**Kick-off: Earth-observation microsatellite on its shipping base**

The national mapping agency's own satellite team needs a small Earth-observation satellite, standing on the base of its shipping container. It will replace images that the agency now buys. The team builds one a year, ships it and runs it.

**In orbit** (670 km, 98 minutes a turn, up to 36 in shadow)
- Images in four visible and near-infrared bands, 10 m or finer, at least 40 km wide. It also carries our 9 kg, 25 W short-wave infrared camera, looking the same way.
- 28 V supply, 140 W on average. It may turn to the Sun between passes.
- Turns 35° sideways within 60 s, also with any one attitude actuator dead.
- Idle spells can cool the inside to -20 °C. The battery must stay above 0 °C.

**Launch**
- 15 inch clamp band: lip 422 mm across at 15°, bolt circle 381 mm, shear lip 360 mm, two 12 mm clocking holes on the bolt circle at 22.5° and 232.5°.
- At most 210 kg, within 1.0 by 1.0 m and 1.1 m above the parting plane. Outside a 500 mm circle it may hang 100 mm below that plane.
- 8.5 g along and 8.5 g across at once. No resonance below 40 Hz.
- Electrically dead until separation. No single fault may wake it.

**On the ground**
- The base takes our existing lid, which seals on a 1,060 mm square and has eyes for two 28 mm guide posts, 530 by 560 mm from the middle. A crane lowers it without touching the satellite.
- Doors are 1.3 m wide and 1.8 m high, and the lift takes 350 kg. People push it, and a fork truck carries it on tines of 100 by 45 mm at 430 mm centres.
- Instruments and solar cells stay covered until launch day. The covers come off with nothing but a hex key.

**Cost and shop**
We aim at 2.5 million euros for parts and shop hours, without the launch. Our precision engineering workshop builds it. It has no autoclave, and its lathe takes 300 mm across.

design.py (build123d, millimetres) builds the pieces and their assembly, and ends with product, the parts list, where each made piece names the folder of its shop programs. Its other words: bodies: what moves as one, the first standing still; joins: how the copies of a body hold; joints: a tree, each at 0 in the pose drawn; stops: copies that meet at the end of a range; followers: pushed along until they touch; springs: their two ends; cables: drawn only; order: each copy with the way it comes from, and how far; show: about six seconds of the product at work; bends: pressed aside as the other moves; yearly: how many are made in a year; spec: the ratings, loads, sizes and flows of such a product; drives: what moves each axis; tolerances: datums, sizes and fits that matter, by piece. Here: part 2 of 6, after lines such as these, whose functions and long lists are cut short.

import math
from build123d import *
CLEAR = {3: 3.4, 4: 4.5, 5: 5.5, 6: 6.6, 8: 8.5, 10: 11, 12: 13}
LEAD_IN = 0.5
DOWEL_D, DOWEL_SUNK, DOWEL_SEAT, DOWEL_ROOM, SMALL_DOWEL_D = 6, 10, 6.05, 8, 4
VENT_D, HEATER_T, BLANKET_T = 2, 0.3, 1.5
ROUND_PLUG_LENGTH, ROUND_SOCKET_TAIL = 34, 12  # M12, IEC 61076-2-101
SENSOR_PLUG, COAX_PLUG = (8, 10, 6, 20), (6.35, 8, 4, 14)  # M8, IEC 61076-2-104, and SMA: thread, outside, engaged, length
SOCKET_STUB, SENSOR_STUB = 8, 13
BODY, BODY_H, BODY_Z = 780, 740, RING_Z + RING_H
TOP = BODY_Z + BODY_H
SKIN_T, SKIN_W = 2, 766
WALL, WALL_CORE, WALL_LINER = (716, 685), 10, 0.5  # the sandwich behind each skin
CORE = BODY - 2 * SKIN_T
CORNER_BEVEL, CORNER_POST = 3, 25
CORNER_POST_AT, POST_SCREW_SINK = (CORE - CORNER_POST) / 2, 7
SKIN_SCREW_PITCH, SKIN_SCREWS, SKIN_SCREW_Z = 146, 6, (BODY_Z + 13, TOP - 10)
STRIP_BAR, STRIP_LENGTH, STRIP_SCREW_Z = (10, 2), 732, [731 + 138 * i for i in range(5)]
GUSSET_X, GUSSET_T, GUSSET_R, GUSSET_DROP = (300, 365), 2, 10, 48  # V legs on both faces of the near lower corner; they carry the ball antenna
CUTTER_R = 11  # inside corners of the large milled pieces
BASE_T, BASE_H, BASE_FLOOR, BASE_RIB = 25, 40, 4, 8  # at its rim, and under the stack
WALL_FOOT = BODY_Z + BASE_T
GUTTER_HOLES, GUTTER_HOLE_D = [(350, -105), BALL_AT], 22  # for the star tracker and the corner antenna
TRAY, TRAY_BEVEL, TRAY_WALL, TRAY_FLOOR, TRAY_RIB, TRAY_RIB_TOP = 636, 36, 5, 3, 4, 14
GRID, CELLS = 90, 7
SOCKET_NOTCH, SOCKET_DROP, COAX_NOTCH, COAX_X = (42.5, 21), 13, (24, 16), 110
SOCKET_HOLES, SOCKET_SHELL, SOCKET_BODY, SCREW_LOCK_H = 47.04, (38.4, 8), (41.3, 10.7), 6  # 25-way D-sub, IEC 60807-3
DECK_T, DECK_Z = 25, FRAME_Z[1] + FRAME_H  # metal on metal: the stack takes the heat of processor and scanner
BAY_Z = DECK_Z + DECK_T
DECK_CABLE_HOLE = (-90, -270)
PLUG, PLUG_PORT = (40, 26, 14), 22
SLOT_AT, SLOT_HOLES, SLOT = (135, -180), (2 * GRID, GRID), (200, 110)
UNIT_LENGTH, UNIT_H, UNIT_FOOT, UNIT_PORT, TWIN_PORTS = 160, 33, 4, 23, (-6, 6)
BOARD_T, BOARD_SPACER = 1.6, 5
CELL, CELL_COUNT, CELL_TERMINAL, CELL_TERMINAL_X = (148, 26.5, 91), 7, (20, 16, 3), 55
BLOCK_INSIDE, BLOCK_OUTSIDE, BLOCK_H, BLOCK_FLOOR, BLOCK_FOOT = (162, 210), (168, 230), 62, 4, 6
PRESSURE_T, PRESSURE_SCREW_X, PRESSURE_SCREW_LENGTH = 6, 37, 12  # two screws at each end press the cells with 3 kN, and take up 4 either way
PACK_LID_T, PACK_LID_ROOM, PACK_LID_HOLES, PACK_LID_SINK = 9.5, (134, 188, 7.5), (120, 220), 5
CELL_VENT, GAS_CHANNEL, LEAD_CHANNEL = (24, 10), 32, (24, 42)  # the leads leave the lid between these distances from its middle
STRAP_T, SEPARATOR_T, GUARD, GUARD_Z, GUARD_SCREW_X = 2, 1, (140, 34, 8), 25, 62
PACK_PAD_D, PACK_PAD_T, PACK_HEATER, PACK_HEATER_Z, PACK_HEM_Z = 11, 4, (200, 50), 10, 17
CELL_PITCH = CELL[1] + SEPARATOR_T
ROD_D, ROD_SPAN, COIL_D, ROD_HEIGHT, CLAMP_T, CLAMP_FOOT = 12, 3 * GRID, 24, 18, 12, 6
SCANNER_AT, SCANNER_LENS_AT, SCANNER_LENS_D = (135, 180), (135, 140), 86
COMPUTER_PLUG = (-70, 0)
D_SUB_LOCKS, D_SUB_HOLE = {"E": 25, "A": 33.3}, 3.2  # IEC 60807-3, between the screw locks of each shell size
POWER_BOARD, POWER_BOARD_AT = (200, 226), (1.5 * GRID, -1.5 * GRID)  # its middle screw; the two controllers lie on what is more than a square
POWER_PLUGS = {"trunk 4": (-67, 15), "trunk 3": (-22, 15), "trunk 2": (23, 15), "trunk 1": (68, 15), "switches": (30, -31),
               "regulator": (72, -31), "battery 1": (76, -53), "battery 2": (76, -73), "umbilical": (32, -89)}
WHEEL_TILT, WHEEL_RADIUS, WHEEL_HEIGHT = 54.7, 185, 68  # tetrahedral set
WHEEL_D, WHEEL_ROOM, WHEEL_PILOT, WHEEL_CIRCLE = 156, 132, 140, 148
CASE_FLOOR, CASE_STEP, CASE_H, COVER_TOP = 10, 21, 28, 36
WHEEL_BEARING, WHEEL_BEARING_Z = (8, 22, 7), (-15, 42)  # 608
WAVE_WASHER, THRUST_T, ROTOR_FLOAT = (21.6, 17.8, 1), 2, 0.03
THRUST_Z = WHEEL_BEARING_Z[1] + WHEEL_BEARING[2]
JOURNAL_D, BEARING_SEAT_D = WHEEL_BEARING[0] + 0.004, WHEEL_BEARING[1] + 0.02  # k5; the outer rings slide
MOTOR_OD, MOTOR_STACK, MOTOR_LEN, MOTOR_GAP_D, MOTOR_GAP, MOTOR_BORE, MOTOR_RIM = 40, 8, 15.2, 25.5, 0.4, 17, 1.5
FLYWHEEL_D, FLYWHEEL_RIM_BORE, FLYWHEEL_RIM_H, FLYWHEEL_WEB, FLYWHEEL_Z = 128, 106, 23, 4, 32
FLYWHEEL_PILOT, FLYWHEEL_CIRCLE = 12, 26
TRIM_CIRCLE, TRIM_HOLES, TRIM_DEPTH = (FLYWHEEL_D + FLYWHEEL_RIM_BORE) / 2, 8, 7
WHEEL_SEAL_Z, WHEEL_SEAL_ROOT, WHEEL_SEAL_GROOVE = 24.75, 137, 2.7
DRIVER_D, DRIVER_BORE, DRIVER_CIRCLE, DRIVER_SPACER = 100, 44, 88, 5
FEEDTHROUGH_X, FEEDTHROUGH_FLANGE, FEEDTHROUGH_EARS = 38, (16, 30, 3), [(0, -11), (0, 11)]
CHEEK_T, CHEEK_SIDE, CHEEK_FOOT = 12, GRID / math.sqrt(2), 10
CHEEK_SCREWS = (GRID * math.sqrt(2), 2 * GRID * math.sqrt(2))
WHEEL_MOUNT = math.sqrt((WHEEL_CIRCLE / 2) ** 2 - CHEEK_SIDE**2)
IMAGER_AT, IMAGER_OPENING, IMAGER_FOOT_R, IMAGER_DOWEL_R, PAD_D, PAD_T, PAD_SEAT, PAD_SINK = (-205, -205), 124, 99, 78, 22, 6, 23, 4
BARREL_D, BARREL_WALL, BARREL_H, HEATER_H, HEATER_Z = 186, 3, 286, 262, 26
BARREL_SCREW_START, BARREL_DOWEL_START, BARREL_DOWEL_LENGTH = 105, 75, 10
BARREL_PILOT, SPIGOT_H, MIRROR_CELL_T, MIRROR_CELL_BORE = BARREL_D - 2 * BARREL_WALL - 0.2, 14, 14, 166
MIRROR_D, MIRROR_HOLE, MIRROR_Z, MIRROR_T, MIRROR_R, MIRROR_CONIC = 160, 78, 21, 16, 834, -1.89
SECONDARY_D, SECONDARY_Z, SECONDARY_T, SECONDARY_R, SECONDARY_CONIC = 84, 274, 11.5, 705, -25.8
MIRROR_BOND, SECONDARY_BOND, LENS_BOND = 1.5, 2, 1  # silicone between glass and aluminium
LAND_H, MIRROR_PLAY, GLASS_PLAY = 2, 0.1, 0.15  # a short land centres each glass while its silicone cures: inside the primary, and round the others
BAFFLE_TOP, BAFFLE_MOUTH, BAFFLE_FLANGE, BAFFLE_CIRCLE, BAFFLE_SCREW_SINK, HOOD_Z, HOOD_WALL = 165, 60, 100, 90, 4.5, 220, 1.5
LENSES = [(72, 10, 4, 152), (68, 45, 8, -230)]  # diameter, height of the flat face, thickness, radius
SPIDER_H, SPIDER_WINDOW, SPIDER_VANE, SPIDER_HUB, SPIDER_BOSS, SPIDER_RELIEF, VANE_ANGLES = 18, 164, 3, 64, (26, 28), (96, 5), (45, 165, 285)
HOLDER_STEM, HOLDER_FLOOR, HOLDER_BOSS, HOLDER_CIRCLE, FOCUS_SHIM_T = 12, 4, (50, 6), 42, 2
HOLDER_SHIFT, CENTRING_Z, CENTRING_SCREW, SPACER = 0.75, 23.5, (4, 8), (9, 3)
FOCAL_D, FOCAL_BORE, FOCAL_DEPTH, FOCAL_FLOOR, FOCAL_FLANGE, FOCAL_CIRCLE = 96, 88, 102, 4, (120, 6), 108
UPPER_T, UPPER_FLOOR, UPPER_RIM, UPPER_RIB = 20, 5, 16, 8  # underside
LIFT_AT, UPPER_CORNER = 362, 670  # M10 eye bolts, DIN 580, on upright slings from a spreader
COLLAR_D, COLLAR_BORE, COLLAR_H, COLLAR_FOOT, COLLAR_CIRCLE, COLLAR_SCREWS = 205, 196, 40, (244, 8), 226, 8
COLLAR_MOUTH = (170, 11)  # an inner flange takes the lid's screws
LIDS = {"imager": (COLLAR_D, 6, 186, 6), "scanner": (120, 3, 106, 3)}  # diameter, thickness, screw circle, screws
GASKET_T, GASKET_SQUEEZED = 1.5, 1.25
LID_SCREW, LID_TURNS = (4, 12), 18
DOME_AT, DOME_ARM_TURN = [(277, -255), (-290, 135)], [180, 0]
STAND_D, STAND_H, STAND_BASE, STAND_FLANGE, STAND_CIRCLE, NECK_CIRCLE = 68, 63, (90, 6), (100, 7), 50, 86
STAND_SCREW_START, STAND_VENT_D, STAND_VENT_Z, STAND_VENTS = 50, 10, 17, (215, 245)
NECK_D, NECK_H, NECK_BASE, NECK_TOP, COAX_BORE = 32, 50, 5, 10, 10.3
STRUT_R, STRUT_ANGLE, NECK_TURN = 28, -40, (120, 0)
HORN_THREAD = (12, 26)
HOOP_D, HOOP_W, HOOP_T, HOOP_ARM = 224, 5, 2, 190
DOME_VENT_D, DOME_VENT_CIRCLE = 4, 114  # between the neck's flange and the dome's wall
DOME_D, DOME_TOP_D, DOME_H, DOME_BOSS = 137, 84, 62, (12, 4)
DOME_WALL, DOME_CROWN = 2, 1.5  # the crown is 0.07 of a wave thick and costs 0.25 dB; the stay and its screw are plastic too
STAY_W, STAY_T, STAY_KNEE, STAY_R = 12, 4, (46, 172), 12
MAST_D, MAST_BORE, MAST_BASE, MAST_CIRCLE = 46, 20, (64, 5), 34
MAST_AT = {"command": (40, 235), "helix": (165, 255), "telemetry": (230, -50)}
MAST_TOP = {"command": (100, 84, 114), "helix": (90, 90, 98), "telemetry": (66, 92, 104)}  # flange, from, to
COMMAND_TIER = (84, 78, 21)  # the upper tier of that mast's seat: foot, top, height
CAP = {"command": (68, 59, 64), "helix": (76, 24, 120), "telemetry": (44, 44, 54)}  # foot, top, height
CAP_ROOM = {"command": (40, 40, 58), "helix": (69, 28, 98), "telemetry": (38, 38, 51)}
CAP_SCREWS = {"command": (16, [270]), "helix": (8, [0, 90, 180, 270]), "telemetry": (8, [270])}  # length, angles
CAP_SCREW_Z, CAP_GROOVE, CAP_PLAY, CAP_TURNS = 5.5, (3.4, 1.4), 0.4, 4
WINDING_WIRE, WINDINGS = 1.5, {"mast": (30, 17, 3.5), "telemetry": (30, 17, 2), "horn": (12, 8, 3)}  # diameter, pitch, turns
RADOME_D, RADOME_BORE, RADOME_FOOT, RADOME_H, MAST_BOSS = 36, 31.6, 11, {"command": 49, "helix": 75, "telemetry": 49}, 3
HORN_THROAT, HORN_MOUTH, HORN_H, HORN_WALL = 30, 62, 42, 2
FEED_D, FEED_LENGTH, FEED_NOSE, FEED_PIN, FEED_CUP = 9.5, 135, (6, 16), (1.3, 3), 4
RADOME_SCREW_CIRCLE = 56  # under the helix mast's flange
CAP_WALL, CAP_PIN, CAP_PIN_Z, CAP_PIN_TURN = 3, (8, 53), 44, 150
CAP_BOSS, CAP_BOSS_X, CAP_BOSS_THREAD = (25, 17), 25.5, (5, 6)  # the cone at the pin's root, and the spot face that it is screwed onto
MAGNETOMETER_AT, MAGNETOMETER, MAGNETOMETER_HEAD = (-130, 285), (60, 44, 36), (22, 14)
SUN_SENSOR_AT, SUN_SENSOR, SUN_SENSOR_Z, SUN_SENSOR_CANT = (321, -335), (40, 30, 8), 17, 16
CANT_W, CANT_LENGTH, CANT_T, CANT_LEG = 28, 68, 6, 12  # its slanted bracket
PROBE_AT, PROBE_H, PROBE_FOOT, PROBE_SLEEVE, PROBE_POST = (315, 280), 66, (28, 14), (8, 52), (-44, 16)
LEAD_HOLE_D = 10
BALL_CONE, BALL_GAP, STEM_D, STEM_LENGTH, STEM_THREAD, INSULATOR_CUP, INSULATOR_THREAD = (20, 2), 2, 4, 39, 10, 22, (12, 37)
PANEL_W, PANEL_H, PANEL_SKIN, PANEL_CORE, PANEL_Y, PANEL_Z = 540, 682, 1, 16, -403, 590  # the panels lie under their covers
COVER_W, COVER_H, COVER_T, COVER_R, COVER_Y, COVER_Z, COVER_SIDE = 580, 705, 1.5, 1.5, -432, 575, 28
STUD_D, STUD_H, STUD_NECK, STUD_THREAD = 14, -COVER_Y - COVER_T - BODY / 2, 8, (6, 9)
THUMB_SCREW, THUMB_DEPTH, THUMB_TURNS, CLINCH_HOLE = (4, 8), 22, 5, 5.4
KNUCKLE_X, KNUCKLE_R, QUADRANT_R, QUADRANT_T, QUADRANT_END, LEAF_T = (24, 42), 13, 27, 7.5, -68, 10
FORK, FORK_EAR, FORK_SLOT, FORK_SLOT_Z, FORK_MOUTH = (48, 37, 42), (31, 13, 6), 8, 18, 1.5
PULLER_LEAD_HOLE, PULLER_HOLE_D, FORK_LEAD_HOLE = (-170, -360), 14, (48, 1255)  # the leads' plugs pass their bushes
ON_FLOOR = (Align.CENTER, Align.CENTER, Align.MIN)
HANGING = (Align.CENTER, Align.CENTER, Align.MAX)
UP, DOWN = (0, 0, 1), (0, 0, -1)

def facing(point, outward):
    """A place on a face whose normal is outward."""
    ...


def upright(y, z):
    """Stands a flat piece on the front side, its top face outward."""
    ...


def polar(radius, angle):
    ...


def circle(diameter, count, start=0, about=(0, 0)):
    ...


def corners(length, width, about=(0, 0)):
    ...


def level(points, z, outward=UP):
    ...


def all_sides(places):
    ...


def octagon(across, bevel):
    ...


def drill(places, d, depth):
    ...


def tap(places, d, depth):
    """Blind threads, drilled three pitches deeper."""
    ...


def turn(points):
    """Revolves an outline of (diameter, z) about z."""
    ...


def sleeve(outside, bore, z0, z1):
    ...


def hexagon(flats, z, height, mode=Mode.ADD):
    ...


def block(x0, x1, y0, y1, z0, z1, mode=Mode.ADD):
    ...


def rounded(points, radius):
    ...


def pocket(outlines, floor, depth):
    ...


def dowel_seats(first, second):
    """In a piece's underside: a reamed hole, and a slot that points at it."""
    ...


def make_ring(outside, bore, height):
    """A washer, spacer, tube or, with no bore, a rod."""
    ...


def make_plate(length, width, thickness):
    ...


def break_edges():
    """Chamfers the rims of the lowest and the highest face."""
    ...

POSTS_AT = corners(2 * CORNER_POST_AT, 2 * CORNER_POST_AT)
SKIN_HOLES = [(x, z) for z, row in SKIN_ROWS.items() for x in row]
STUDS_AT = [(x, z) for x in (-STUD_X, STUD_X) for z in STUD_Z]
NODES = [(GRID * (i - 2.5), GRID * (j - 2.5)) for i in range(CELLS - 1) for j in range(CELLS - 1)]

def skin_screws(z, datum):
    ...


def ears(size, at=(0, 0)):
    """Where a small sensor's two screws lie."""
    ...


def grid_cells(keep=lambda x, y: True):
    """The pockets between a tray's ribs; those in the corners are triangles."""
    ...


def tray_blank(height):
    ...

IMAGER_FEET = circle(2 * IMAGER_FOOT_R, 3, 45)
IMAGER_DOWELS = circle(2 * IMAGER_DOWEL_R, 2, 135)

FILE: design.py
def make_instrument_deck():
    def clear_of_imager(x, y):
        return max(x, y) > -1.6 * GRID

    with BuildPart() as deck:
        tray_blank(DECK_T)
        pocket(grid_cells(clear_of_imager), TRAY_FLOOR, DECK_T)
        drill(level([p for p in NODES if max(p) > -GRID], DECK_T), 5, DECK_T)
        drill(level([IMAGER_AT], DECK_T), IMAGER_OPENING, DECK_T)
        drill([Pos(*IMAGER_AT) * place for place in level(IMAGER_FEET + IMAGER_DOWELS, DECK_T)], 6, DECK_T)
        drill([Pos(*IMAGER_AT) * place for place in level(IMAGER_FEET, DECK_T)], PAD_SEAT, PAD_SINK)
        drill(level([DECK_CABLE_HOLE], TRAY_FLOOR), GUTTER_HOLE_D, TRAY_FLOOR)
    return deck.part


def make_insulating_pad():
    """Keeps the deck's heat from the imager."""
    return make_ring(PAD_D, CLEAR[6], PAD_T)


CORNER_POST_H = BODY_H - BASE_T - UPPER_T
DIAGONAL = (-math.sqrt(0.5), -math.sqrt(0.5), 0)


def corner_post_outline():
    half = CORNER_POST / 2
    return [(-half, CORNER_BEVEL - half), (CORNER_BEVEL - half, -half), (half, -half), (half, half), (-half, half)]


def make_corner_post():
    bevel = (CORNER_BEVEL - CORNER_POST) / 2
    with BuildPart() as post:
        with BuildSketch():
            Polygon(*corner_post_outline(), align=None)
        extrude(amount=CORNER_POST_H)
        tap([facing((0, 0, 0), DOWN), facing((0, 0, CORNER_POST_H), UP)], 6, 16)
        tap([facing((bevel, bevel, z - WALL_FOOT), DIAGONAL) for z in STRIP_SCREW_Z], 3, 8)
    return post.part


def make_corner_strip():
    with BuildPart() as strip:
        Box(STRIP_BAR[0], STRIP_LENGTH, STRIP_BAR[1], align=(Align.CENTER, Align.MIN, Align.MIN))
        break_edges()
        drill(level([(0, z - BODY_Z) for z in STRIP_SCREW_Z], STRIP_BAR[1]), CLEAR[3], STRIP_BAR[1])
    return strip.part


def make_skin():
    with BuildPart() as skin:
        block(-SKIN_W / 2, SKIN_W / 2, 1, BODY_H, 0, SKIN_T)
        break_edges()
        drill(level([(x, z - BODY_Z) for x, z in SKIN_HOLES], SKIN_T), CLEAR[4] + 0.3, SKIN_T)
        drill(level([(x, z - BODY_Z) for x, z in STUDS_AT], SKIN_T), CLEAR[6], SKIN_T)
        drill(level([(FORK_LEAD_HOLE[0], FORK_LEAD_HOLE[1] - BODY_Z)], SKIN_T), GUTTER_HOLE_D, SKIN_T)
    return skin.part


WALL_Z = (WALL_FOOT + TOP - UPPER_T) / 2


def make_wall_layer(thickness):
    """The core or the liner behind a skin, with room for the studs' nuts and the switch's lead."""
    with BuildPart() as layer:
        Box(*WALL, thickness, align=ON_FLOOR)
        drill(level([(x, z - WALL_Z) for x, z in STUDS_AT], thickness), 16, thickness)
        drill(level([(FORK_LEAD_HOLE[0], FORK_LEAD_HOLE[1] - WALL_Z)], thickness), GUTTER_HOLE_D + 8, thickness)
    return layer.part


def make_cover_stud():
    (d, length), neck = STUD_THREAD, STUD_H + COVER_T - THUMB_DEPTH + THUMB_SCREW[0] / 2 + 0.3
    with BuildPart() as stud:
        turn([(0, -length), (d - 1.2, -length), (d, 0.6 - length), (d, 0), (STUD_D, 0), (STUD_D, neck - 6), (STUD_NECK, neck - 6), (STUD_NECK, neck),
              (STUD_D, neck), (STUD_D, STUD_H - 8), (STUD_D - 8, STUD_H), (0, STUD_H)])
    return stud.part


def make_corner_gusset():
    """Flat, about the point between its two screws."""
    half = (GUSSET_X[1] - GUSSET_X[0]) / 2
    with BuildPart() as gusset:
        with BuildSketch():
            for hand in (-1, 1):
                SlotCenterPoint((hand * half / 2, -GUSSET_DROP / 2), (hand * half, 0), 2 * GUSSET_R)
            fillet(vertices().filter_by_position(Axis.X, -1, 1).sort_by(Axis.Y)[-1], GUSSET_R)
        extrude(amount=GUSSET_T)
        drill(level([(-half, 0), (half, 0)], GUSSET_T), CLEAR[4] + 0.3, GUSSET_T)
        drill(level([(0, -GUSSET_DROP)], GUSSET_T), CLEAR[6], GUSSET_T)
    return gusset.part


COLLAR_SCREWS_AT = circle(COLLAR_CIRCLE, COLLAR_SCREWS, 22.5, IMAGER_AT)
FITTING_SCREWS = ([p for at in DOME_AT for p in circle(STAND_CIRCLE, 3, STAND_SCREW_START, at)]
                  + [p for at in MAST_AT.values() for p in circle(MAST_CIRCLE, 3, 0, at)])
DECK_SENSORS = {PROBE_AT: SUN_SENSOR, MAGNETOMETER_AT: MAGNETOMETER}
CANT = Pos(0, 0, SUN_SENSOR_Z) * Rot(0, SUN_SENSOR_CANT, 0)
CANT_SCREWS = [(CANT_LEG / 2 - polar(CANT_LENGTH / 2, SUN_SENSOR_CANT)[0], hand * (CANT_W / 2 - 5)) for hand in (-1, 1)]
CANT_SCREWS_AT = [(SUN_SENSOR_AT[0] + x, SUN_SENSOR_AT[1] + y) for x, y in CANT_SCREWS]
CANT_LEAD_HOLE = (SUN_SENSOR_AT[0] - 5, SUN_SENSOR_AT[1])
LID_SCREWS = {kind: circle(across, count) for kind, (_, _, across, count) in LIDS.items()}
SENSOR_SCREWS = [ear for at, size in DECK_SENSORS.items() for ear in ears(size, at)]
FORK_SCREWS = [(x, PANEL_Y + LEAF_T + FORK_EAR[1]) for x in (-FORK_EAR[0], FORK_EAR[0])]


def make_upper_deck():
    inner, rib = CORE / 2 - UPPER_RIM, UPPER_RIB / 2
    with BuildPart() as deck:
        with BuildSketch():
            Polygon(*octagon(CORE, CORNER_BEVEL), align=None)
        extrude(amount=-UPPER_T)
        quarter = rounded([(rib, rib), (inner, rib), (inner, UPPER_CORNER - inner), (UPPER_CORNER - inner, inner), (rib, inner)], CUTTER_R)
        pocket(all_sides([quarter]), -UPPER_T, UPPER_T - UPPER_FLOOR)
        drill(level([IMAGER_AT], 0), COLLAR_BORE, UPPER_T)
        drill(level([SCANNER_LENS_AT], 0), SCANNER_LENS_D + 4, UPPER_T)
        drill(level(POSTS_AT, 0), CLEAR[6], UPPER_T)
        drill(level(POSTS_AT, 0), 11, POST_SCREW_SINK)
        drill(level(corners(2 * LIFT_AT, 2 * LIFT_AT), 0), 10, UPPER_T)  # lifting points
        drill(level(COLLAR_SCREWS_AT + SENSOR_SCREWS, 0), 4, UPPER_FLOOR)
        drill([Pos(*SCANNER_LENS_AT) * place for place in level(LID_SCREWS["scanner"], 0)], 4, UPPER_FLOOR)
        drill(level(FITTING_SCREWS + CANT_SCREWS_AT, 0), CLEAR[4], UPPER_FLOOR)
        drill(level([*DOME_AT, *MAST_AT.values(), *DECK_SENSORS], 0), LEAD_HOLE_D, UPPER_FLOOR)
        drill(all_sides(level([PULLER_LEAD_HOLE], 0)) + level([CANT_LEAD_HOLE], 0), PULLER_HOLE_D, UPPER_FLOOR)
        drill(all_sides(level(FORK_SCREWS, 0)), 5, UPPER_T)
        tap(all_sides(skin_screws(SKIN_SCREW_Z[1], TOP)), 4, 9.5)
    return deck.part


# Equipment in the trays


def make_tray_socket():
    """A 25-way D-sub socket, IEC 60807 shell size 3; its flange lies on z = 0."""
    with BuildPart() as socket:
        Box(SOCKET_HOLES + 7, 12.5, 1, align=ON_FLOOR)
        Box(*SOCKET_SHELL, 7, align=ON_FLOOR)
        Box(*SOCKET_BODY, 8, align=HANGING)
        drill(level(SOCKET_EARS, 1), 3.1, 1)
    return socket.part


SOCKET_EARS = [(-SOCKET_HOLES / 2, 0), (SOCKET_HOLES / 2, 0)]


def make_screw_lock():
    """Holds a socket to its tray and takes the plug's screw."""
    with BuildPart() as lock:
        Cylinder(1.5, 6, align=HANGING)
        hexagon(5, 0, SCREW_LOCK_H)
        drill(level([(0, 0)], SCREW_LOCK_H), 3, 5)
    return lock.part


def make_trunk_plug():
    with BuildPart() as plug:
        block(-PLUG[0] / 2, PLUG[0] / 2, -PLUG[2] / 2, PLUG[2] / 2, 1, 4 + PLUG[1])
        with Locations((0, 0, 1 + SCREW_LOCK_H)):
            Box(SOCKET_HOLES + 7, 12.5, 1, align=ON_FLOOR)
        Box(SOCKET_SHELL[0] + 0.1, SOCKET_SHELL[1] + 0.1, 7, align=ON_FLOOR, mode=Mode.SUBTRACT)
        drill(level(SOCKET_EARS, 2 + SCREW_LOCK_H), 3.1, 1)
    return plug.part


def slot_flange(thickness):
    with BuildSketch() as flange:
        RectangleRounded(*SLOT, 6)
    extrude(flange.sketch, thickness)
    drill(level(corners(*SLOT_HOLES), thickness), CLEAR[5], thickness)


def make_unit(height, ports=(0,)):
    """An electronics unit: a flanged box with its socket at -x and its coaxial ports at -y, drawn with their plugs."""
    with BuildPart() as unit:
        slot_flange(UNIT_FOOT)
        Box(UNIT_LENGTH, SLOT[1], height, align=ON_FLOOR)
        block(-UNIT_LENGTH / 2 - 8, -UNIT_LENGTH / 2, -20, 20, UNIT_PORT - 6, UNIT_PORT + 6)
        with Locations(*[facing((COAX_X - SLOT_AT[0] + x, -SLOT[1] / 2, UNIT_PORT + 4), (0, -1, 0)) for x in ports]):
            Cylinder(4, 10, align=ON_FLOOR)
    return unit.part


def make_rate_sensor():
    with BuildPart() as sensor:
        Box(GRID + 16, GRID + 16, UNIT_FOOT, align=ON_FLOOR)
        Cylinder(44, 70, align=ON_FLOOR)
        drill(level(corners(GRID, GRID), UNIT_FOOT), CLEAR[5], UNIT_FOOT)
    return sensor.part


def make_scanner():
    lens = (SCANNER_LENS_AT[0] - SCANNER_AT[0], SCANNER_LENS_AT[1] - SCANNER_AT[1])
    with BuildPart() as scanner:
        slot_flange(UNIT_FOOT)
        block(-UNIT_LENGTH / 2, UNIT_LENGTH / 2, -100, SLOT[1] / 2, 0, 170)
        with Locations(lens):
            Cylinder(55, 230, align=ON_FLOOR)
            Cylinder(SCANNER_LENS_D / 2, TOP - BAY_Z - 1, align=ON_FLOOR)
        drill(level([lens], TOP - BAY_Z), SCANNER_LENS_D - 6, 30)
    return scanner.part


POWER_HOLES = [(x, y) for x in (-GRID, 0, GRID) for y in (-GRID, 0, GRID)]
COMPUTER_HOLES = [(x, y) for x in (-GRID, 0, GRID) for y in (-GRID / 2, GRID / 2)]


def make_board(size, holes, locks, middle=(0, 0)):
    with BuildPart() as board:
        with BuildSketch():
            with Locations(middle):
                Rectangle(*size)
        extrude(amount=BOARD_T)
        drill(level(holes, BOARD_T), 5.3, BOARD_T)
        drill(level(locks, BOARD_T), D_SUB_HOLE, BOARD_T)
    return board.part


def make_power_board():
    locks = [(x + hand * D_SUB_LOCKS["E" if name.startswith(("battery", "switches")) else "A"] / 2, y) for name, (x, y) in POWER_PLUGS.items() for hand in (-1, 1)]
    return make_board(POWER_BOARD, POWER_HOLES, locks, (0, (POWER_BOARD[0] - POWER_BOARD[1]) / 2))


def make_computer_board():
    return make_board(SLOT, COMPUTER_HOLES, [(COMPUTER_PLUG[0], COMPUTER_PLUG[1] + hand * D_SUB_LOCKS["A"] / 2) for hand in (-1, 1)])


def pressure_screws(y):
    return [facing((x, hand * y, BLOCK_FLOOR + CELL[2] / 2), (0, hand, 0)) for hand in (-1, 1) for x in (-PRESSURE_SCREW_X, PRESSURE_SCREW_X)]


GUARD_AT = Rot(0, 0, 180) * upright(-BLOCK_OUTSIDE[1] / 2, GUARD_Z)
GUARD_HOLES = [(-GUARD_SCREW_X, 0), (GUARD_SCREW_X, 0)]


def make_battery_block():
    with BuildPart() as battery:
        with BuildSketch():
            RectangleRounded(SLOT[0], BLOCK_OUTSIDE[1], 9.5)
        extrude(amount=BLOCK_FOOT)
        with BuildSketch():
            RectangleRounded(*BLOCK_OUTSIDE, 9.5)
        extrude(amount=BLOCK_H)
        pocket([rounded(corners(*BLOCK_INSIDE), 6.5)], BLOCK_FLOOR, BLOCK_H)
        drill(level(corners(*SLOT_HOLES), BLOCK_FOOT), CLEAR[5], BLOCK_FOOT)
        drill(pressure_screws(BLOCK_OUTSIDE[1] / 2), 6, PRESSURE_SCREW_LENGTH)
        drill([GUARD_AT * place for place in level(GUARD_HOLES, 0)], 4, (BLOCK_OUTSIDE[1] - BLOCK_INSIDE[1]) / 2)
        tap(level(corners(*PACK_LID_HOLES), BLOCK_H), 4, 10)
    return battery.part


def make_battery_pad():
    """One lies under and one on the block's foot, at each screw."""
    return make_ring(PACK_PAD_D, CLEAR[5], PACK_PAD_T)


def make_battery_guard():
    with BuildPart() as guard:
        Box(*GUARD, align=ON_FLOOR)
        drill(level(GUARD_HOLES, GUARD[2]), CLEAR[4], GUARD[2])
    return guard.part


def make_battery_blanket():
    """A sewn hood over pack and guard, open at the mouth of the gas channel."""
    half, front, rear = BLOCK_OUTSIDE[0] / 2 + HEATER_T + 0.1, -BLOCK_OUTSIDE[1] / 2 - 0.1, BLOCK_OUTSIDE[1] / 2 + GUARD[2] + 4.1
    shoulder = BLOCK_FLOOR + CELL[2]
    with BuildPart() as blanket:
        block(-half - BLANKET_T, half + BLANKET_T, front - BLANKET_T, rear + BLANKET_T, PACK_HEM_Z, shoulder + PACK_LID_T + BLANKET_T)
        block(-half, half, front, rear, PACK_HEM_Z, shoulder + PACK_LID_T, Mode.SUBTRACT)
        block(-GAS_CHANNEL / 2, GAS_CHANNEL / 2, front - BLANKET_T, front, shoulder, shoulder + PACK_LID_ROOM[2], Mode.SUBTRACT)
    return blanket.part


def make_pressure_plate():
    return make_plate(CELL[0], CELL[2], PRESSURE_T)


def make_battery_lid():
    """Covers straps and poles, and holds the cells down. Its middle channel leads the gas from their vents out at the end away from the guard."""
    (width, length, depth), (inner, outer) = PACK_LID_ROOM, LEAD_CHANNEL
    with BuildPart() as lid:
        with BuildSketch():
            RectangleRounded(*BLOCK_OUTSIDE, 9.5)
        extrude(amount=PACK_LID_T)
        pocket([rounded(corners(GAS_CHANNEL, 2 * length, (0, -length / 2)), 6.5)], 0, depth)
        room = [(inner, -length / 2), (width / 2, -length / 2), (width / 2, length / 2), (outer, length / 2), (outer, length), (inner, length)]
        pocket([rounded([(hand * x, y) for x, y in room[::hand]], 6.5) for hand in (-1, 1)], 0, depth)
        drill(level(corners(*PACK_LID_HOLES), PACK_LID_T), CLEAR[4], PACK_LID_T)
        drill(level(corners(*PACK_LID_HOLES), PACK_LID_T), 7.5, PACK_LID_SINK)
    return lid.part


TERMINALS_AT, TERMINAL_TOP = [(-CELL_TERMINAL_X, 0), (CELL_TERMINAL_X, 0)], CELL[2] + CELL_TERMINAL[2]
STRAP_HOLES = [(0, -CELL_PITCH / 2), (0, CELL_PITCH / 2)]

def make_battery_cell():
    with BuildPart() as cell:
        Box(*CELL, align=ON_FLOOR)
        with Locations(*level(TERMINALS_AT, CELL[2])):
            Box(*CELL_TERMINAL, align=ON_FLOOR)
        drill(level(TERMINALS_AT, TERMINAL_TOP), 4, 6)
        with BuildSketch(Plane.XY.offset(CELL[2])):  # the safety vent
            SlotOverall(*CELL_VENT)
        extrude(amount=-1, mode=Mode.SUBTRACT)
    return cell.part


def make_cell_separator():
    """Insulates one cell's case from the next and takes up its swelling."""
    return make_plate(CELL[0], CELL[2], SEPARATOR_T)


def make_cell_strap():
    with BuildPart() as strap:
        with BuildSketch():
            SlotCenterToCenter(CELL_PITCH, CELL_TERMINAL[1], rotation=90)
        extrude(amount=STRAP_T)
        drill(level(STRAP_HOLES, STRAP_T), CLEAR[4], STRAP_T)
    return strap.part


def make_rod_core():
    end = ROD_SPAN / 2 + CLAMP_T / 2
    with BuildPart() as core:
        sleeve(ROD_D, 0, -end, end)
    return core.part


def make_rod_coil():
    end = ROD_SPAN / 2 - CLAMP_T / 2 - 0.5
    with BuildPart() as coil:
        sleeve(COIL_D, ROD_D + 0.1, -end, end)
    return coil.part


def make_rod_clamp():
    half = GRID / 2 + 8
    with BuildPart() as clamp:
        with BuildSketch():
            Polygon((-half, 0), (half, 0), (half, CLAMP_FOOT), (24, CLAMP_FOOT), (8, ROD_HEIGHT + 11), (-8, ROD_HEIGHT + 11),
                    (-24, CLAMP_FOOT), (-half, CLAMP_FOOT), align=None)
            fillet(vertices().filter_by_position(Axis.X, -24, 24), 6)
        extrude(amount=CLAMP_T / 2, both=True)
        drill(level([(0, ROD_HEIGHT)], CLAMP_T / 2), ROD_D + 0.2, CLAMP_T)
        drill([facing((x, CLAMP_FOOT, 0), (0, 1, 0)) for x in (-GRID / 2, GRID / 2)], CLEAR[5], CLAMP_FOOT)
    return clamp.part


# Reaction wheel, about its spin axis, with the mounting face at z = 0

WHEEL_MOUNTS = corners(2 * CHEEK_SIDE, 2 * WHEEL_MOUNT)
DRIVER_SCREWS = circle(DRIVER_CIRCLE, 3, 60)
FEEDTHROUGH_SCREWS = [(FEEDTHROUGH_X + x, y) for x, y in FEEDTHROUGH_EARS]
TRIM_PLANES = [level(circle(TRIM_CIRCLE, TRIM_HOLES), z, outward) for z, outward in ((FLYWHEEL_WEB, UP), (FLYWHEEL_WEB - FLYWHEEL_RIM_H, DOWN))]


def make_wheel_case():
    seat, low = BEARING_SEAT_D, WHEEL_BEARING_Z[0]
    with BuildPart() as case:
        turn([(0, low - 4), (32, low - 4), (32, -9), (50, -9), (50, 0), (WHEEL_D, 0), (WHEEL_D, CASE_H), (WHEEL_PILOT + 1.2, CASE_H), (WHEEL_PILOT, CASE_H - 1.5),
              (WHEEL_PILOT, CASE_STEP), (WHEEL_ROOM, CASE_STEP), (WHEEL_ROOM, CASE_FLOOR), (MOTOR_OD + 1, CASE_FLOOR), (MOTOR_OD + 0.05, CASE_FLOOR - LEAD_IN),
              (MOTOR_OD + 0.05, 0), (MOTOR_OD - 2, 0), (MOTOR_OD - 2, -6), (seat + 1, -6), (seat, -6 - LEAD_IN), (seat, low), (18, low), (18, low - 1.5), (0, low - 1.5)])
        tap(level(circle(WHEEL_CIRCLE, 6), CASE_H), 3, 9)
        tap(level(DRIVER_SCREWS, CASE_FLOOR), 3, 6)
        drill(level(WHEEL_MOUNTS, CASE_H), CLEAR[4], CASE_H)
        drill(level([(FEEDTHROUGH_X, 0)], CASE_FLOOR), 12.1, CASE_FLOOR)
        tap(level(FEEDTHROUGH_SCREWS, 0, DOWN), 3, 6)
    return case.part


def make_wheel_cover():
    pilot, seat, mouth = WHEEL_PILOT - 0.05, BEARING_SEAT_D, WHEEL_BEARING_Z[1]
    low, high, floor = WHEEL_SEAL_Z - WHEEL_SEAL_GROOVE / 2, WHEEL_SEAL_Z + WHEEL_SEAL_GROOVE / 2, THRUST_Z + THRUST_T + WAVE_WASHER[2]
    with BuildPart() as cover:
        turn([(WHEEL_ROOM, CASE_STEP + 0.5), (pilot - 1, CASE_STEP + 0.5), (pilot, CASE_STEP + 1), (pilot, low), (WHEEL_SEAL_ROOT, low), (WHEEL_SEAL_ROOT, high),
              (pilot, high), (pilot, CASE_H), (WHEEL_D, CASE_H), (WHEEL_D, COVER_TOP), (138, COVER_TOP), (138, 41), (44, 45.5), (32, 45.5), (32, floor + 3.5),
              (0, floor + 3.5), (0, floor + 0.5), (14, floor + 0.5), (14, floor), (seat, floor), (seat, mouth + LEAD_IN), (seat + 1, mouth), (44, mouth), (WHEEL_ROOM, 38)])
        drill(level(circle(WHEEL_CIRCLE, 6), COVER_TOP), CLEAR[3], COVER_TOP - CASE_H)
        drill(level(WHEEL_MOUNTS, COVER_TOP), CLEAR[4], COVER_TOP - CASE_H)
    return cover.part


def make_thrust_ring():
    """Passes the wave washer's preload to the bearing. Its boss, lapped to suit, stops the rotor on the cover in launch."""
    outside, boss, top = WHEEL_BEARING[1] - 0.1, WAVE_WASHER[1] - 0.4, THRUST_T + WAVE_WASHER[2] - ROTOR_FLOAT
    with BuildPart() as ring:
        turn([(13.5, 0), (outside, 0), (outside, THRUST_T), (boss, THRUST_T), (boss, top), (13.5, top)])
    return ring.part


def make_wheel_shaft(grinding_stock=0):
    (low, high), bore, width = WHEEL_BEARING_Z, JOURNAL_D + grinding_stock, WHEEL_BEARING[2]
    rotor, pilot = MOTOR_BORE - 0.04, FLYWHEEL_PILOT - 0.03
    with BuildPart() as shaft:
        turn([(0, low), (bore - 1, low), (bore, low + LEAD_IN), (bore, low + width), (11, low + width), (11, -2), (rotor - 1, -2), (rotor, -2 + LEAD_IN),
              (rotor, MOTOR_STACK + 2), (20, MOTOR_STACK + 2), (20, FLYWHEEL_Z - 6), (34, FLYWHEEL_Z - 6), (34, FLYWHEEL_Z), (pilot, FLYWHEEL_Z),
              (pilot, high - 4), (11, high - 3), (11, high), (bore, high), (bore, high + width - LEAD_IN), (bore - 1, high + width), (0, high + width)])
        drill(level(circle(FLYWHEEL_CIRCLE, 3), FLYWHEEL_Z), 3, 6)
    return shaft.part


def make_flywheel():
    """The assembled rotor is balanced in two planes to G 0.4 by set screws, cut to weight, in the faces of the rim."""
    low = FLYWHEEL_WEB - FLYWHEEL_RIM_H
    with BuildPart() as flywheel:
        turn([(FLYWHEEL_PILOT, LEAD_IN), (FLYWHEEL_PILOT + 1, 0), (FLYWHEEL_RIM_BORE, 0), (FLYWHEEL_RIM_BORE, low), (FLYWHEEL_D, low),
              (FLYWHEEL_D, FLYWHEEL_WEB - 1), (FLYWHEEL_D - 2, FLYWHEEL_WEB), (FLYWHEEL_PILOT, FLYWHEEL_WEB)])
        drill(level(circle(FLYWHEEL_CIRCLE, 3), FLYWHEEL_WEB), CLEAR[3], FLYWHEEL_WEB)
        tap(TRIM_PLANES[0] + TRIM_PLANES[1], 4, TRIM_DEPTH)
    return flywheel.part


def make_motor_stator():
    over = (MOTOR_LEN - MOTOR_STACK) / 2
    with BuildPart() as stator:
        sleeve(MOTOR_OD, MOTOR_GAP_D, 0, MOTOR_STACK)
        sleeve(MOTOR_OD - 2 * MOTOR_RIM, MOTOR_GAP_D + 2.6, -over, MOTOR_STACK + over)  # end windings
        sleeve(MOTOR_OD - 4, MOTOR_GAP_D + 0.8, MOTOR_STACK + over, MOTOR_STACK + over + 1.2)  # Hall sensor board
        with PolarLocations(MOTOR_GAP_D / 2, 12):
            Box(2, 1.2, MOTOR_STACK, align=ON_FLOOR, mode=Mode.SUBTRACT)
    return stator.part


def make_motor_rotor():
    with BuildPart() as rotor:
        sleeve(MOTOR_GAP_D - 2 * MOTOR_GAP, MOTOR_BORE, -2, MOTOR_STACK + 2)
    return rotor.part


def make_wheel_seal():
    with BuildPart() as seal:
        Torus(WHEEL_SEAL_ROOT / 2 + 1, 1)
    return seal.part


def make_wheel_driver():
    with BuildPart() as board:
        sleeve(DRIVER_D, DRIVER_BORE, 0, BOARD_T)
        drill(level(DRIVER_SCREWS, BOARD_T), 3.2, BOARD_T)
    return board.part


def make_feedthrough():
    """A hermetic M12 socket whose pins reach the driver board; its flange sets their angle."""
    with BuildPart() as socket:
        turn([(0, -14), (12, -14), (12, CASE_FLOOR), (8, CASE_FLOOR), (8, CASE_FLOOR + DRIVER_SPACER), (0, CASE_FLOOR + DRIVER_SPACER)])
        with BuildSketch():
            RectangleRounded(*FEEDTHROUGH_FLANGE[:2], 6)
        extrude(amount=-FEEDTHROUGH_FLANGE[2])
        drill(level(FEEDTHROUGH_EARS, 0), 3.1, FEEDTHROUGH_FLANGE[2])
    return socket.part


def make_round_plug(length=ROUND_PLUG_LENGTH):
    with BuildPart() as plug:
        turn([(12, -6), (15, -6), (15, 8 - length), (9, -length), (0, -length), (0, -14), (12, -14)])
    return plug.part


def on_slope(along):
    """A point of a cheek's slanted face: distance from z, height over the ribs."""
    return WHEEL_RADIUS + polar(along, WHEEL_TILT)[0], WHEEL_HEIGHT + polar(along, WHEEL_TILT)[1]


def make_wheel_cheek():
    toe, heel, top = CHEEK_SCREWS[0] - 9, CHEEK_SCREWS[1] + 9, on_slope(WHEEL_MOUNT + 10)
    root = on_slope((CHEEK_FOOT - WHEEL_HEIGHT) / math.sin(math.radians(WHEEL_TILT)))
    normal = (*polar(1, WHEEL_TILT + 90), 0)
    with BuildPart() as cheek:
        with BuildSketch():
            Polygon((toe, 0), (heel, 0), (heel, CHEEK_FOOT), (heel - 24, CHEEK_FOOT), (top[0] + 16, top[1] - 8), top, root, (toe, CHEEK_FOOT), align=None)
            fillet(vertices().filter_by_position(Axis.Y, 1, CHEEK_FOOT + 1).filter_by_position(Axis.X, toe + 1, heel - 1), 6)
            with Locations((204, 38)):
                Circle(22, mode=Mode.SUBTRACT)
        extrude(amount=CHEEK_T / 2, both=True)
        drill([facing((x, CHEEK_FOOT, 0), (0, 1, 0)) for x in CHEEK_SCREWS], CLEAR[5], CHEEK_FOOT)
        tap([facing((*on_slope(along), 0), normal) for along in (-WHEEL_MOUNT, WHEEL_MOUNT)], 4, 11)
    return cheek.part


# Imager, about its optical axis

SPIDER_Z, HOLDER_Z = MIRROR_CELL_T + BARREL_H - SPIGOT_H, SECONDARY_Z + SECONDARY_T
SPACER_Z, HOOD_BORE = HOLDER_Z + HOLDER_FLOOR + HOLDER_BOSS[1], SECONDARY_D + 2 * SECONDARY_BOND
HOLDER_SCREWS, BARREL_ROWS = circle(HOLDER_CIRCLE, 3, 45), (MIRROR_CELL_T + SPIGOT_H / 2, SPIDER_Z + SPIGOT_H / 2)


def sag(r, radius, conic=0):
    """How far an optical surface stands over its vertex at r."""
    return r**2 / radius / (1 + math.sqrt(1 - (1 + conic) * (r / radius) ** 2))


def radial(z, start, radius=BARREL_D / 2):
    """Three places round the axis that face outward."""
    return [facing((*polar(radius, start + turn_by), z), (*polar(1, start + turn_by), 0)) for turn_by in (0, 120, 240)]


def make_mirror_cell():
    with BuildPart() as cell:
        with BuildSketch():
            Circle(BARREL_D / 2)
            with Locations(*IMAGER_FEET):
                Circle(11)
            fillet([v for v in vertices() if abs(v.Y) > 1], 7)
        extrude(amount=MIRROR_CELL_T)
        sleeve(BARREL_PILOT, MIRROR_CELL_BORE, MIRROR_CELL_T, MIRROR_CELL_T + SPIGOT_H)
        drill(level([(0, 0)], MIRROR_CELL_T), MIRROR_HOLE, MIRROR_CELL_T)
        drill(level(IMAGER_FEET, MIRROR_CELL_T), CLEAR[6], MIRROR_CELL_T)
        dowel_seats(*IMAGER_DOWELS)
        drill(level(circle(BAFFLE_CIRCLE, 3), MIRROR_CELL_T), CLEAR[4], MIRROR_CELL_T)
        drill(level(circle(BAFFLE_CIRCLE, 3), 0, DOWN), 8, BAFFLE_SCREW_SINK)
        drill(level(circle(FOCAL_CIRCLE, 3, 60), MIRROR_CELL_T), 4, MIRROR_CELL_T)
        drill(radial(BARREL_ROWS[0], BARREL_SCREW_START), 4, 12)
        drill(radial(BARREL_ROWS[0], BARREL_DOWEL_START), SMALL_DOWEL_D, 12)
    return cell.part


def make_barrel():
    """At each end three dowels, reamed through barrel and spigot together, hold the mirrors' spacing."""
    with BuildPart() as barrel:
        sleeve(BARREL_D, BARREL_D - 2 * BARREL_WALL, 0, BARREL_H)
        for z in (SPIGOT_H / 2, BARREL_H - SPIGOT_H / 2):
            drill(radial(z, BARREL_SCREW_START), CLEAR[4], 2 * BARREL_WALL)
            drill(radial(z, BARREL_DOWEL_START), SMALL_DOWEL_D, 2 * BARREL_WALL)
    return barrel.part


def make_spider():
    (boss, top), (relief, depth), room, floor, bore = SPIDER_BOSS, SPIDER_RELIEF, HOLDER_BOSS[0] + 4, SPACER_Z + SPACER[1] - SPIDER_Z, HOLDER_STEM + 2
    with BuildPart() as spider:
        with BuildSketch() as windows:
            Circle(SPIDER_WINDOW / 2)
            Circle(SPIDER_HUB / 2, mode=Mode.SUBTRACT)
            for angle in VANE_ANGLES:
                Rectangle(SPIDER_WINDOW, SPIDER_VANE, rotation=angle, align=(Align.MIN, Align.CENTER), mode=Mode.SUBTRACT)
            fillet(vertices(), 5.5)
        turn([(relief, 0), (BARREL_PILOT, 0), (BARREL_PILOT, SPIGOT_H), (BARREL_D, SPIGOT_H), (BARREL_D, SPIDER_H), (boss, SPIDER_H), (boss, top), (bore, top),
              (bore, floor), (room, floor), (room, depth), (relief, depth)])
        extrude(windows.sketch, SPIDER_H, mode=Mode.SUBTRACT)
        drill(level(HOLDER_SCREWS, SPIDER_H), 4 + 2 * HOLDER_SHIFT, SPIDER_H - floor)
        drill(radial(CENTRING_Z, BARREL_SCREW_START, boss / 2), CENTRING_SCREW[0], boss / 2)
        drill(radial(SPIGOT_H / 2, BARREL_SCREW_START), 4, 18)
        drill(radial(SPIGOT_H / 2, BARREL_DOWEL_START), SMALL_DOWEL_D, 18)
    return spider.part


def make_mirror_holder():
    """A hood in which the secondary mirror lies on a narrow seat, centred by a land and bonded round its edge."""
    top, mouth, outside, seat, land = SPIDER_Z + SPIDER_BOSS[1] - HOLDER_Z, HOOD_Z - HOLDER_Z, HOOD_BORE + 2 * HOOD_WALL, SECONDARY_D - 6, SECONDARY_D + GLASS_PLAY
    boss, back = HOLDER_BOSS[0], SPACER_Z - HOLDER_Z
    with BuildPart() as holder:
        turn([(0, 0.5), (seat, 0.5), (seat, 0), (land, 0), (land, -LAND_H), (HOOD_BORE, -LAND_H - SECONDARY_BOND), (HOOD_BORE, mouth), (outside, mouth),
              (outside, HOLDER_FLOOR), (boss, HOLDER_FLOOR), (boss, back), (HOLDER_STEM, back), (HOLDER_STEM, top - LEAD_IN), (HOLDER_STEM - 1, top), (0, top)])
        drill(level(HOLDER_SCREWS, back), 4, back)
        drill(level([(0, 0)], top), 5, top)  # vent
    return holder.part


def make_focus_compensator():
    """One of three spacers, lapped to set the secondary's tilt and spacing, and clamped solid between holder and spider."""
    return make_ring(SPACER[0], CLEAR[4], SPACER[1])


def make_wrap(on, thickness, height):
    """A foil or blanket round a diameter."""
    return make_ring(on + 2 * thickness, on, height)


def make_barrel_heater():
    """Holds the blanketed barrel within 1 K of 30 C, with 25 W when the bay is at -20 C. Its set point refocuses the imager in orbit, by 11 microns a kelvin."""
    return make_wrap(BARREL_D + 0.1, HEATER_T, HEATER_H)


def make_focus_shim():
    """Lapped to suit on the collimator."""
    with BuildPart() as shim:
        sleeve(FOCAL_FLANGE[0], FOCAL_BORE, 0, FOCUS_SHIM_T)
        drill(level(circle(FOCAL_CIRCLE, 3, 60), FOCUS_SHIM_T), CLEAR[4], FOCUS_SHIM_T)
    return shim.part


def make_baffle():
    """Carries the primary mirror outside, on six pads of silicone; the two lenses go in from below."""
    tube, foot, knee = MIRROR_HOLE - 2 * MIRROR_BOND, 4, 60
    (large, *lower), (small, *upper) = LENSES
    bores = large + 2 * LENS_BOND, small + 2 * LENS_BOND, small - 2
    first, second = (z + thickness + sag(rim / 2, radius) for rim, (z, thickness, radius) in ((large, lower), (bores[2], upper)))
    land, lands = MIRROR_HOLE - MIRROR_PLAY, (large + GLASS_PLAY, small + GLASS_PLAY)
    with BuildPart() as baffle:
        turn([(bores[0], foot), (MIRROR_HOLE - 1.1, foot), (MIRROR_HOLE - 0.1, foot + LEAD_IN), (MIRROR_HOLE - 0.1, MIRROR_CELL_T), (BAFFLE_FLANGE, MIRROR_CELL_T),
              (BAFFLE_FLANGE, MIRROR_Z), (land, MIRROR_Z), (land, MIRROR_Z + LAND_H), (tube, MIRROR_Z + LAND_H + MIRROR_BOND), (tube, knee),
              (BAFFLE_MOUTH + 2 * HOOD_WALL, BAFFLE_TOP), (BAFFLE_MOUTH, BAFFLE_TOP), (bores[2], (knee + BAFFLE_TOP) / 2),
              (bores[2], second), (lands[1], second), (lands[1], second - LAND_H), (bores[1], second - LAND_H - LENS_BOND),
              (bores[1], first), (lands[0], first), (lands[0], first - LAND_H), (bores[0], first - LAND_H - LENS_BOND)])
        drill([facing((tube / 2, 0, upper[0] - 3), (1, 0, 0))], VENT_D, 5)  # vents the room between the lenses
        drill(level(circle(BAFFLE_CIRCLE, 3), MIRROR_Z), 4, MIRROR_Z - MIRROR_CELL_T)
    return baffle.part


def make_optic(diameter, hole, thickness, radius, conic=0):
    """Glass with a flat back; its top is a sphere or a hyperboloid, hollow for a positive radius."""
    top = [(r, thickness + sag(r, radius, conic)) for i in range(7) for r in [(hole + (diameter - hole) * i / 6) / 2]]
    with BuildPart() as optic:
        with BuildSketch(Plane.XZ):
            with BuildLine():
                Polyline(top[0], (hole / 2, 0), (diameter / 2, 0), top[-1])
                if conic:
                    Spline(*top)
                else:
                    ThreePointArc(*top[::3])
            make_face()
        revolve(axis=Axis.Z)
    return optic.part


def make_focal_housing():
    flange, thickness = FOCAL_FLANGE
    with BuildPart() as housing:
        turn([(FOCAL_BORE, 0), (flange, 0), (flange, -thickness), (FOCAL_D, -thickness), (FOCAL_D, -FOCAL_DEPTH), (LEAD_HOLE_D + 4, -FOCAL_DEPTH),
              (LEAD_HOLE_D + 4, FOCAL_FLOOR - FOCAL_DEPTH), (FOCAL_BORE, FOCAL_FLOOR - FOCAL_DEPTH)])
        drill(level(circle(FOCAL_CIRCLE, 3, 60), 0), CLEAR[4], thickness)
        drill([facing((flange / 2, 0, -thickness / 2), (1, 0, 0))], VENT_D, flange / 2)  # vents the detectors' room
    return housing.part


# Fittings of the upper deck


def make_collar():
    (foot, thickness), (mouth, flange) = COLLAR_FOOT, COLLAR_MOUTH
    with BuildPart() as collar:
        turn([(COLLAR_BORE, 0), (foot, 0), (foot, thickness - LEAD_IN), (foot - 1, thickness), (COLLAR_D + 6, thickness), (COLLAR_D, COLLAR_H - LEAD_IN), (COLLAR_D - 1, COLLAR_H),
              (mouth + 1, COLLAR_H), (mouth, COLLAR_H - LEAD_IN), (mouth, COLLAR_H - flange), (COLLAR_BORE, COLLAR_H - flange)])
        drill(level(circle(COLLAR_CIRCLE, COLLAR_SCREWS, 22.5), thickness), CLEAR[4], thickness)
        tap(level(LID_SCREWS["imager"], COLLAR_H), LID_SCREW[0], 6.5)
    return collar.part


def make_lid(kind):
    diameter, thickness, *_ = LIDS[kind]
    with BuildPart() as lid:
        Cylinder(diameter / 2, thickness, align=ON_FLOOR)
        drill(level(LID_SCREWS[kind], thickness), CLEAR[LID_SCREW[0]], thickness)
    return lid.part


def make_lid_gasket(kind):
    """Bonded under its lid."""
    diameter, _, across, _ = LIDS[kind]
    with BuildPart() as gasket:
        sleeve(diameter - 2, 2 * across - diameter + 2, 0, GASKET_T)
        drill(level(LID_SCREWS[kind], GASKET_T), CLEAR[5], GASKET_T)
    return gasket.part


def spool(bore, base, waist, top, height):
    """A tube between two flanges, each given as (diameter, thickness)."""
    turn([(bore, 0), (base[0], 0), base, (waist, base[1]), (waist, height - top[1]), (top[0], height - top[1]), (top[0], height), (bore, height)])


def make_antenna_stand():
    with BuildPart() as stand:
        spool(36, STAND_BASE, STAND_D, STAND_FLANGE, STAND_H)
        tap(level(circle(STAND_CIRCLE, 3, STAND_SCREW_START), 0, DOWN), 4, 12)
        drill([facing((*polar(STAND_D / 2, angle), STAND_VENT_Z), (*polar(1, angle), 0)) for angle in STAND_VENTS], STAND_VENT_D, STAND_D / 3)
        drill(level(circle(NECK_CIRCLE, 3, 30), STAND_H), 5, STAND_FLANGE[1])
    return stand.part


def make_antenna_neck():
    with BuildPart() as neck:
        spool(COAX_BORE, (STAND_FLANGE[0], NECK_BASE), NECK_D, (STAND_FLANGE[0], NECK_TOP), NECK_H)
        drill(level([(0, 0)], NECK_H), *HORN_THREAD)
        drill(level(circle(NECK_CIRCLE, 3, 30), NECK_BASE), CLEAR[5], NECK_BASE)
        drill(level([polar(STRUT_R, STRUT_ANGLE)], NECK_H), DOWEL_D, NECK_H)
    return neck.part


def make_antenna_hoop():
    with BuildPart() as hoop:
        with BuildSketch():
            Circle(HOOP_D / 2)
            Circle(HOOP_D / 2 - HOOP_W, mode=Mode.SUBTRACT)
            Circle(DOME_D / 2)
            Rectangle(2 * HOOP_W, HOOP_D - HOOP_W)
            with Locations((HOOP_ARM / 2, 0)):
                SlotCenterToCenter(HOOP_ARM, STAY_W + 4)
        extrude(amount=HOOP_T)
        break_edges()
        drill(level([(0, 0)], HOOP_T), CLEAR[12], HOOP_T)
        drill(level([(HOOP_ARM, 0)], HOOP_T), CLEAR[4], HOOP_T)
        drill(level(circle(DOME_VENT_CIRCLE, 3), HOOP_T), DOME_VENT_D, HOOP_T)
    return hoop.part


def make_feed_insulator():
    """The line's dielectric; the ball's stem is screwed into it until the ball sits in its cup."""
    (seat, depth), (d, length), bore = BALL_CONE, INSULATOR_THREAD, STEM_D + 0.2
    height, threaded, root = BALL_GAP + depth, STEM_THREAD - 2 - length, 7
    with BuildPart() as insulator:
        turn([(STEM_D, -length), (d - 2, -length), (d, 1 - length), (d, 0), (INSULATOR_CUP, 0), (INSULATOR_CUP, height), (seat, height),
              (root, BALL_GAP + depth * (root - STEM_D) / (seat - STEM_D)), (root, BALL_GAP), (bore, BALL_GAP), (bore, threaded), (STEM_D, threaded)])
    return insulator.part


def make_antenna_horn():
    """A cup round its winding; its stem is screwed into the neck and clamps the hoop."""
    d, end = HORN_THREAD[0], HORN_WALL - FEED_NOSE[1]
    with BuildPart() as horn:
        turn([(FEED_NOSE[0], end), (d - 2, end), (d, end + 1), (d, 0), (HORN_THROAT + 2 * HORN_WALL, 0), (HORN_MOUTH + 2 * HORN_WALL, HORN_H - HORN_WALL),
              (HORN_MOUTH + 2 * HORN_WALL, HORN_H), (HORN_MOUTH, HORN_H), (HORN_THROAT, HORN_WALL), (FEED_NOSE[0], HORN_WALL)])
    return horn.part


def make_winding(kind):
    """A right-hand helix; half a turn of half its size leads out to it from the feed's pin."""
    diameter, pitch, turns = WINDINGS[kind]
    paths = [Pos(diameter / 4, 0, 0) * Rot(0, 0, 180) * Edge.make_helix(pitch / 2, pitch / 4, diameter / 4)]
    paths += [Pos(0, 0, pitch / 4 + i * pitch / 2) * Rot(0, 0, 180 * i) * Edge.make_helix(pitch, pitch / 2, diameter / 2) for i in range(round(2 * turns))]
    with BuildPart() as winding:
        with BuildSketch(Plane(paths[0] @ 0, z_dir=paths[0] % 0)):
            Circle(WINDING_WIRE / 2)
        sweep(path=Wire(paths), is_frenet=True)
    return winding.part


def make_feed_line():
    """A rigid 50 ohm line: its outer is screwed into the ground plane at z = 0, and its SMA jack hangs under the deck."""
    (nose, length), (pin, height), jack = FEED_NOSE, FEED_PIN, SOCKET_STUB - FEED_LENGTH
    with BuildPart() as line:
        turn([(0, -FEED_LENGTH), (COAX_PLUG[0], -FEED_LENGTH), (COAX_PLUG[0], jack + 4), (FEED_D, jack + 4), (FEED_D, -length), (nose, -length), (nose, 0),
              (pin, 0), (pin, height - 1), (FEED_CUP, height - 1), (FEED_CUP, height + 2), (0, height + 2)])
        block(-WINDING_WIRE / 2 - 0.03, FEED_CUP, -FEED_CUP, 0.2, height, height + 2, Mode.SUBTRACT)  # the winding is soldered into this notch
        hexagon(8, jack, 4)
    return line.part


def make_dome():
    """A thin radome; the boss on its crown takes the stay's screw."""
    foot, top, boss, crown = DOME_D / 2, DOME_TOP_D / 2, DOME_BOSS[0] / 2, DOME_H - DOME_BOSS[1]
    inner = crown - DOME_CROWN
    with BuildPart() as dome:
        with BuildSketch(Plane.XZ):
            with BuildLine():
                RadiusArc((foot, 0), (top, crown), -130)
                Polyline((top, crown), (boss, crown), (boss, DOME_H), (0, DOME_H), (0, inner), (top - DOME_CROWN, inner))
                RadiusArc((foot - DOME_WALL, 0), (top - DOME_CROWN, inner), DOME_WALL - 130)
                Line((foot - DOME_WALL, 0), (foot, 0))
            make_face()
        revolve(axis=Axis.Z)
        drill(level([(0, 0)], DOME_H), 4, DOME_H - inner)
    return dome.part


STAY_LINE = [(-10, DOME_H), (STAY_KNEE[0], DOME_H), (STAY_KNEE[1], 0), (HOOP_ARM + 8, 0)]  # its underside


def make_antenna_stay():
    with BuildPart() as stay:
        with BuildSketch(Plane.XZ):
            with BuildLine():
                FilletPolyline(*[(x, z + STAY_T / 2) for x, z in STAY_LINE], radius=STAY_R + STAY_T / 2)
            trace(line_width=STAY_T)
        extrude(amount=STAY_W / 2, both=True)
        drill([facing((0, 0, DOME_H + STAY_T), UP), facing((HOOP_ARM, 0, STAY_T), UP)], CLEAR[4], STAY_T)
    return stay.part


def make_mast(kind):
    flange, low, high = MAST_TOP[kind]
    with BuildPart() as mast:
        if kind == "command":
            foot, top, tier = COMMAND_TIER
            spool(MAST_BORE, MAST_BASE, MAST_D, (flange, high - tier - low), high - tier)
            turn([(MAST_BORE, high - tier), (foot, high - tier), (top, high), (MAST_BORE, high)])
        else:
            spool(MAST_BORE, MAST_BASE, MAST_D, (flange, high - low), high)
        sleeve(RADOME_BORE - 0.2, FEED_NOSE[0], high + MAST_BOSS - FEED_NOSE[1], high + MAST_BOSS)
        tap(level(circle(MAST_CIRCLE, 3), 0, DOWN), 4, 12)
        drill(level([(MAST_BORE / 2 - 2.5, 0)], high + MAST_BOSS), VENT_D, FEED_NOSE[1])  # vents the radome
        if kind == "helix":
            drill(level(circle(RADOME_SCREW_CIRCLE, 3), high), CLEAR[3], high - low)
    return mast.part


def groove_root(kind):
    return CAP_ROOM[kind][0] - CAP_PLAY - 2 * CAP_GROOVE[1]


def cap_screws(kind):
    """Under their heads, when their tips bear in the radome's groove."""
    length, angles = CAP_SCREWS[kind]
    return [facing((*polar(groove_root(kind) / 2 + length, angle), CAP_SCREW_Z), (*polar(1, angle), 0)) for angle in angles]


def make_radiator(kind):
    """The dielectric tube in which a mast's winding is bonded; its grooved foot guides and holds the cap."""
    foot, root, height = CAP_ROOM[kind][0] - CAP_PLAY, groove_root(kind), RADOME_H[kind]
    low, high = CAP_SCREW_Z - CAP_GROOVE[0] / 2, CAP_SCREW_Z + CAP_GROOVE[0] / 2
    with BuildPart() as radiator:
        turn([(RADOME_BORE, 0), (foot, 0), (foot, low), (root, low), (root, high), (foot, high), (foot, RADOME_FOOT - LEAD_IN), (foot - 1, RADOME_FOOT),
              (RADOME_D, RADOME_FOOT), (RADOME_D, height - 1), (RADOME_D - 2, height), (0, height), (0, height - 2), (RADOME_BORE, height - 2)])
        if kind == "helix":
            drill(level(circle(RADOME_SCREW_CIRCLE, 3), RADOME_FOOT), 3, RADOME_FOOT)
    return radiator.part


CAP_HANDLE = facing((CAP_BOSS_X, 0, CAP_PIN_Z), (1, 0, 0))


def make_cap(kind):
    (foot, top, height), room, band = CAP[kind], CAP_ROOM[kind], RADOME_FOOT
    shoulder = [(top, band + (foot - top) / 2)] if kind == "command" else []
    with BuildPart() as cap:
        turn([(room[0], LEAD_IN), (room[0] + 1, 0), (foot, 0), (foot, band), *shoulder, (top, height - 1), (top - 2, height), (0, height),
              (0, room[2]), (room[1], room[2]), (room[0], band)])
        drill(cap_screws(kind), 3, CAP_SCREWS[kind][0])
        if kind == "command":
            drill([CAP_HANDLE * Pos(0, 0, CAP_BOSS[1])], *CAP_BOSS)
            drill([CAP_HANDLE], CAP_BOSS_THREAD[0], 2 * CAP_BOSS_THREAD[1])
    return cap.part


def make_cap_handle():
    (d, length), (boss, height), (pin, end) = CAP_BOSS_THREAD, CAP_BOSS, CAP_PIN
    with BuildPart() as handle:
        turn([(0, -length), (d - 1, -length), (d, LEAD_IN - length), (d, 0), (boss, 0), (boss, 5), (pin + 4, height), (pin, height), (pin, end - 1), (pin - 2, end), (0, end)])
    return handle.part
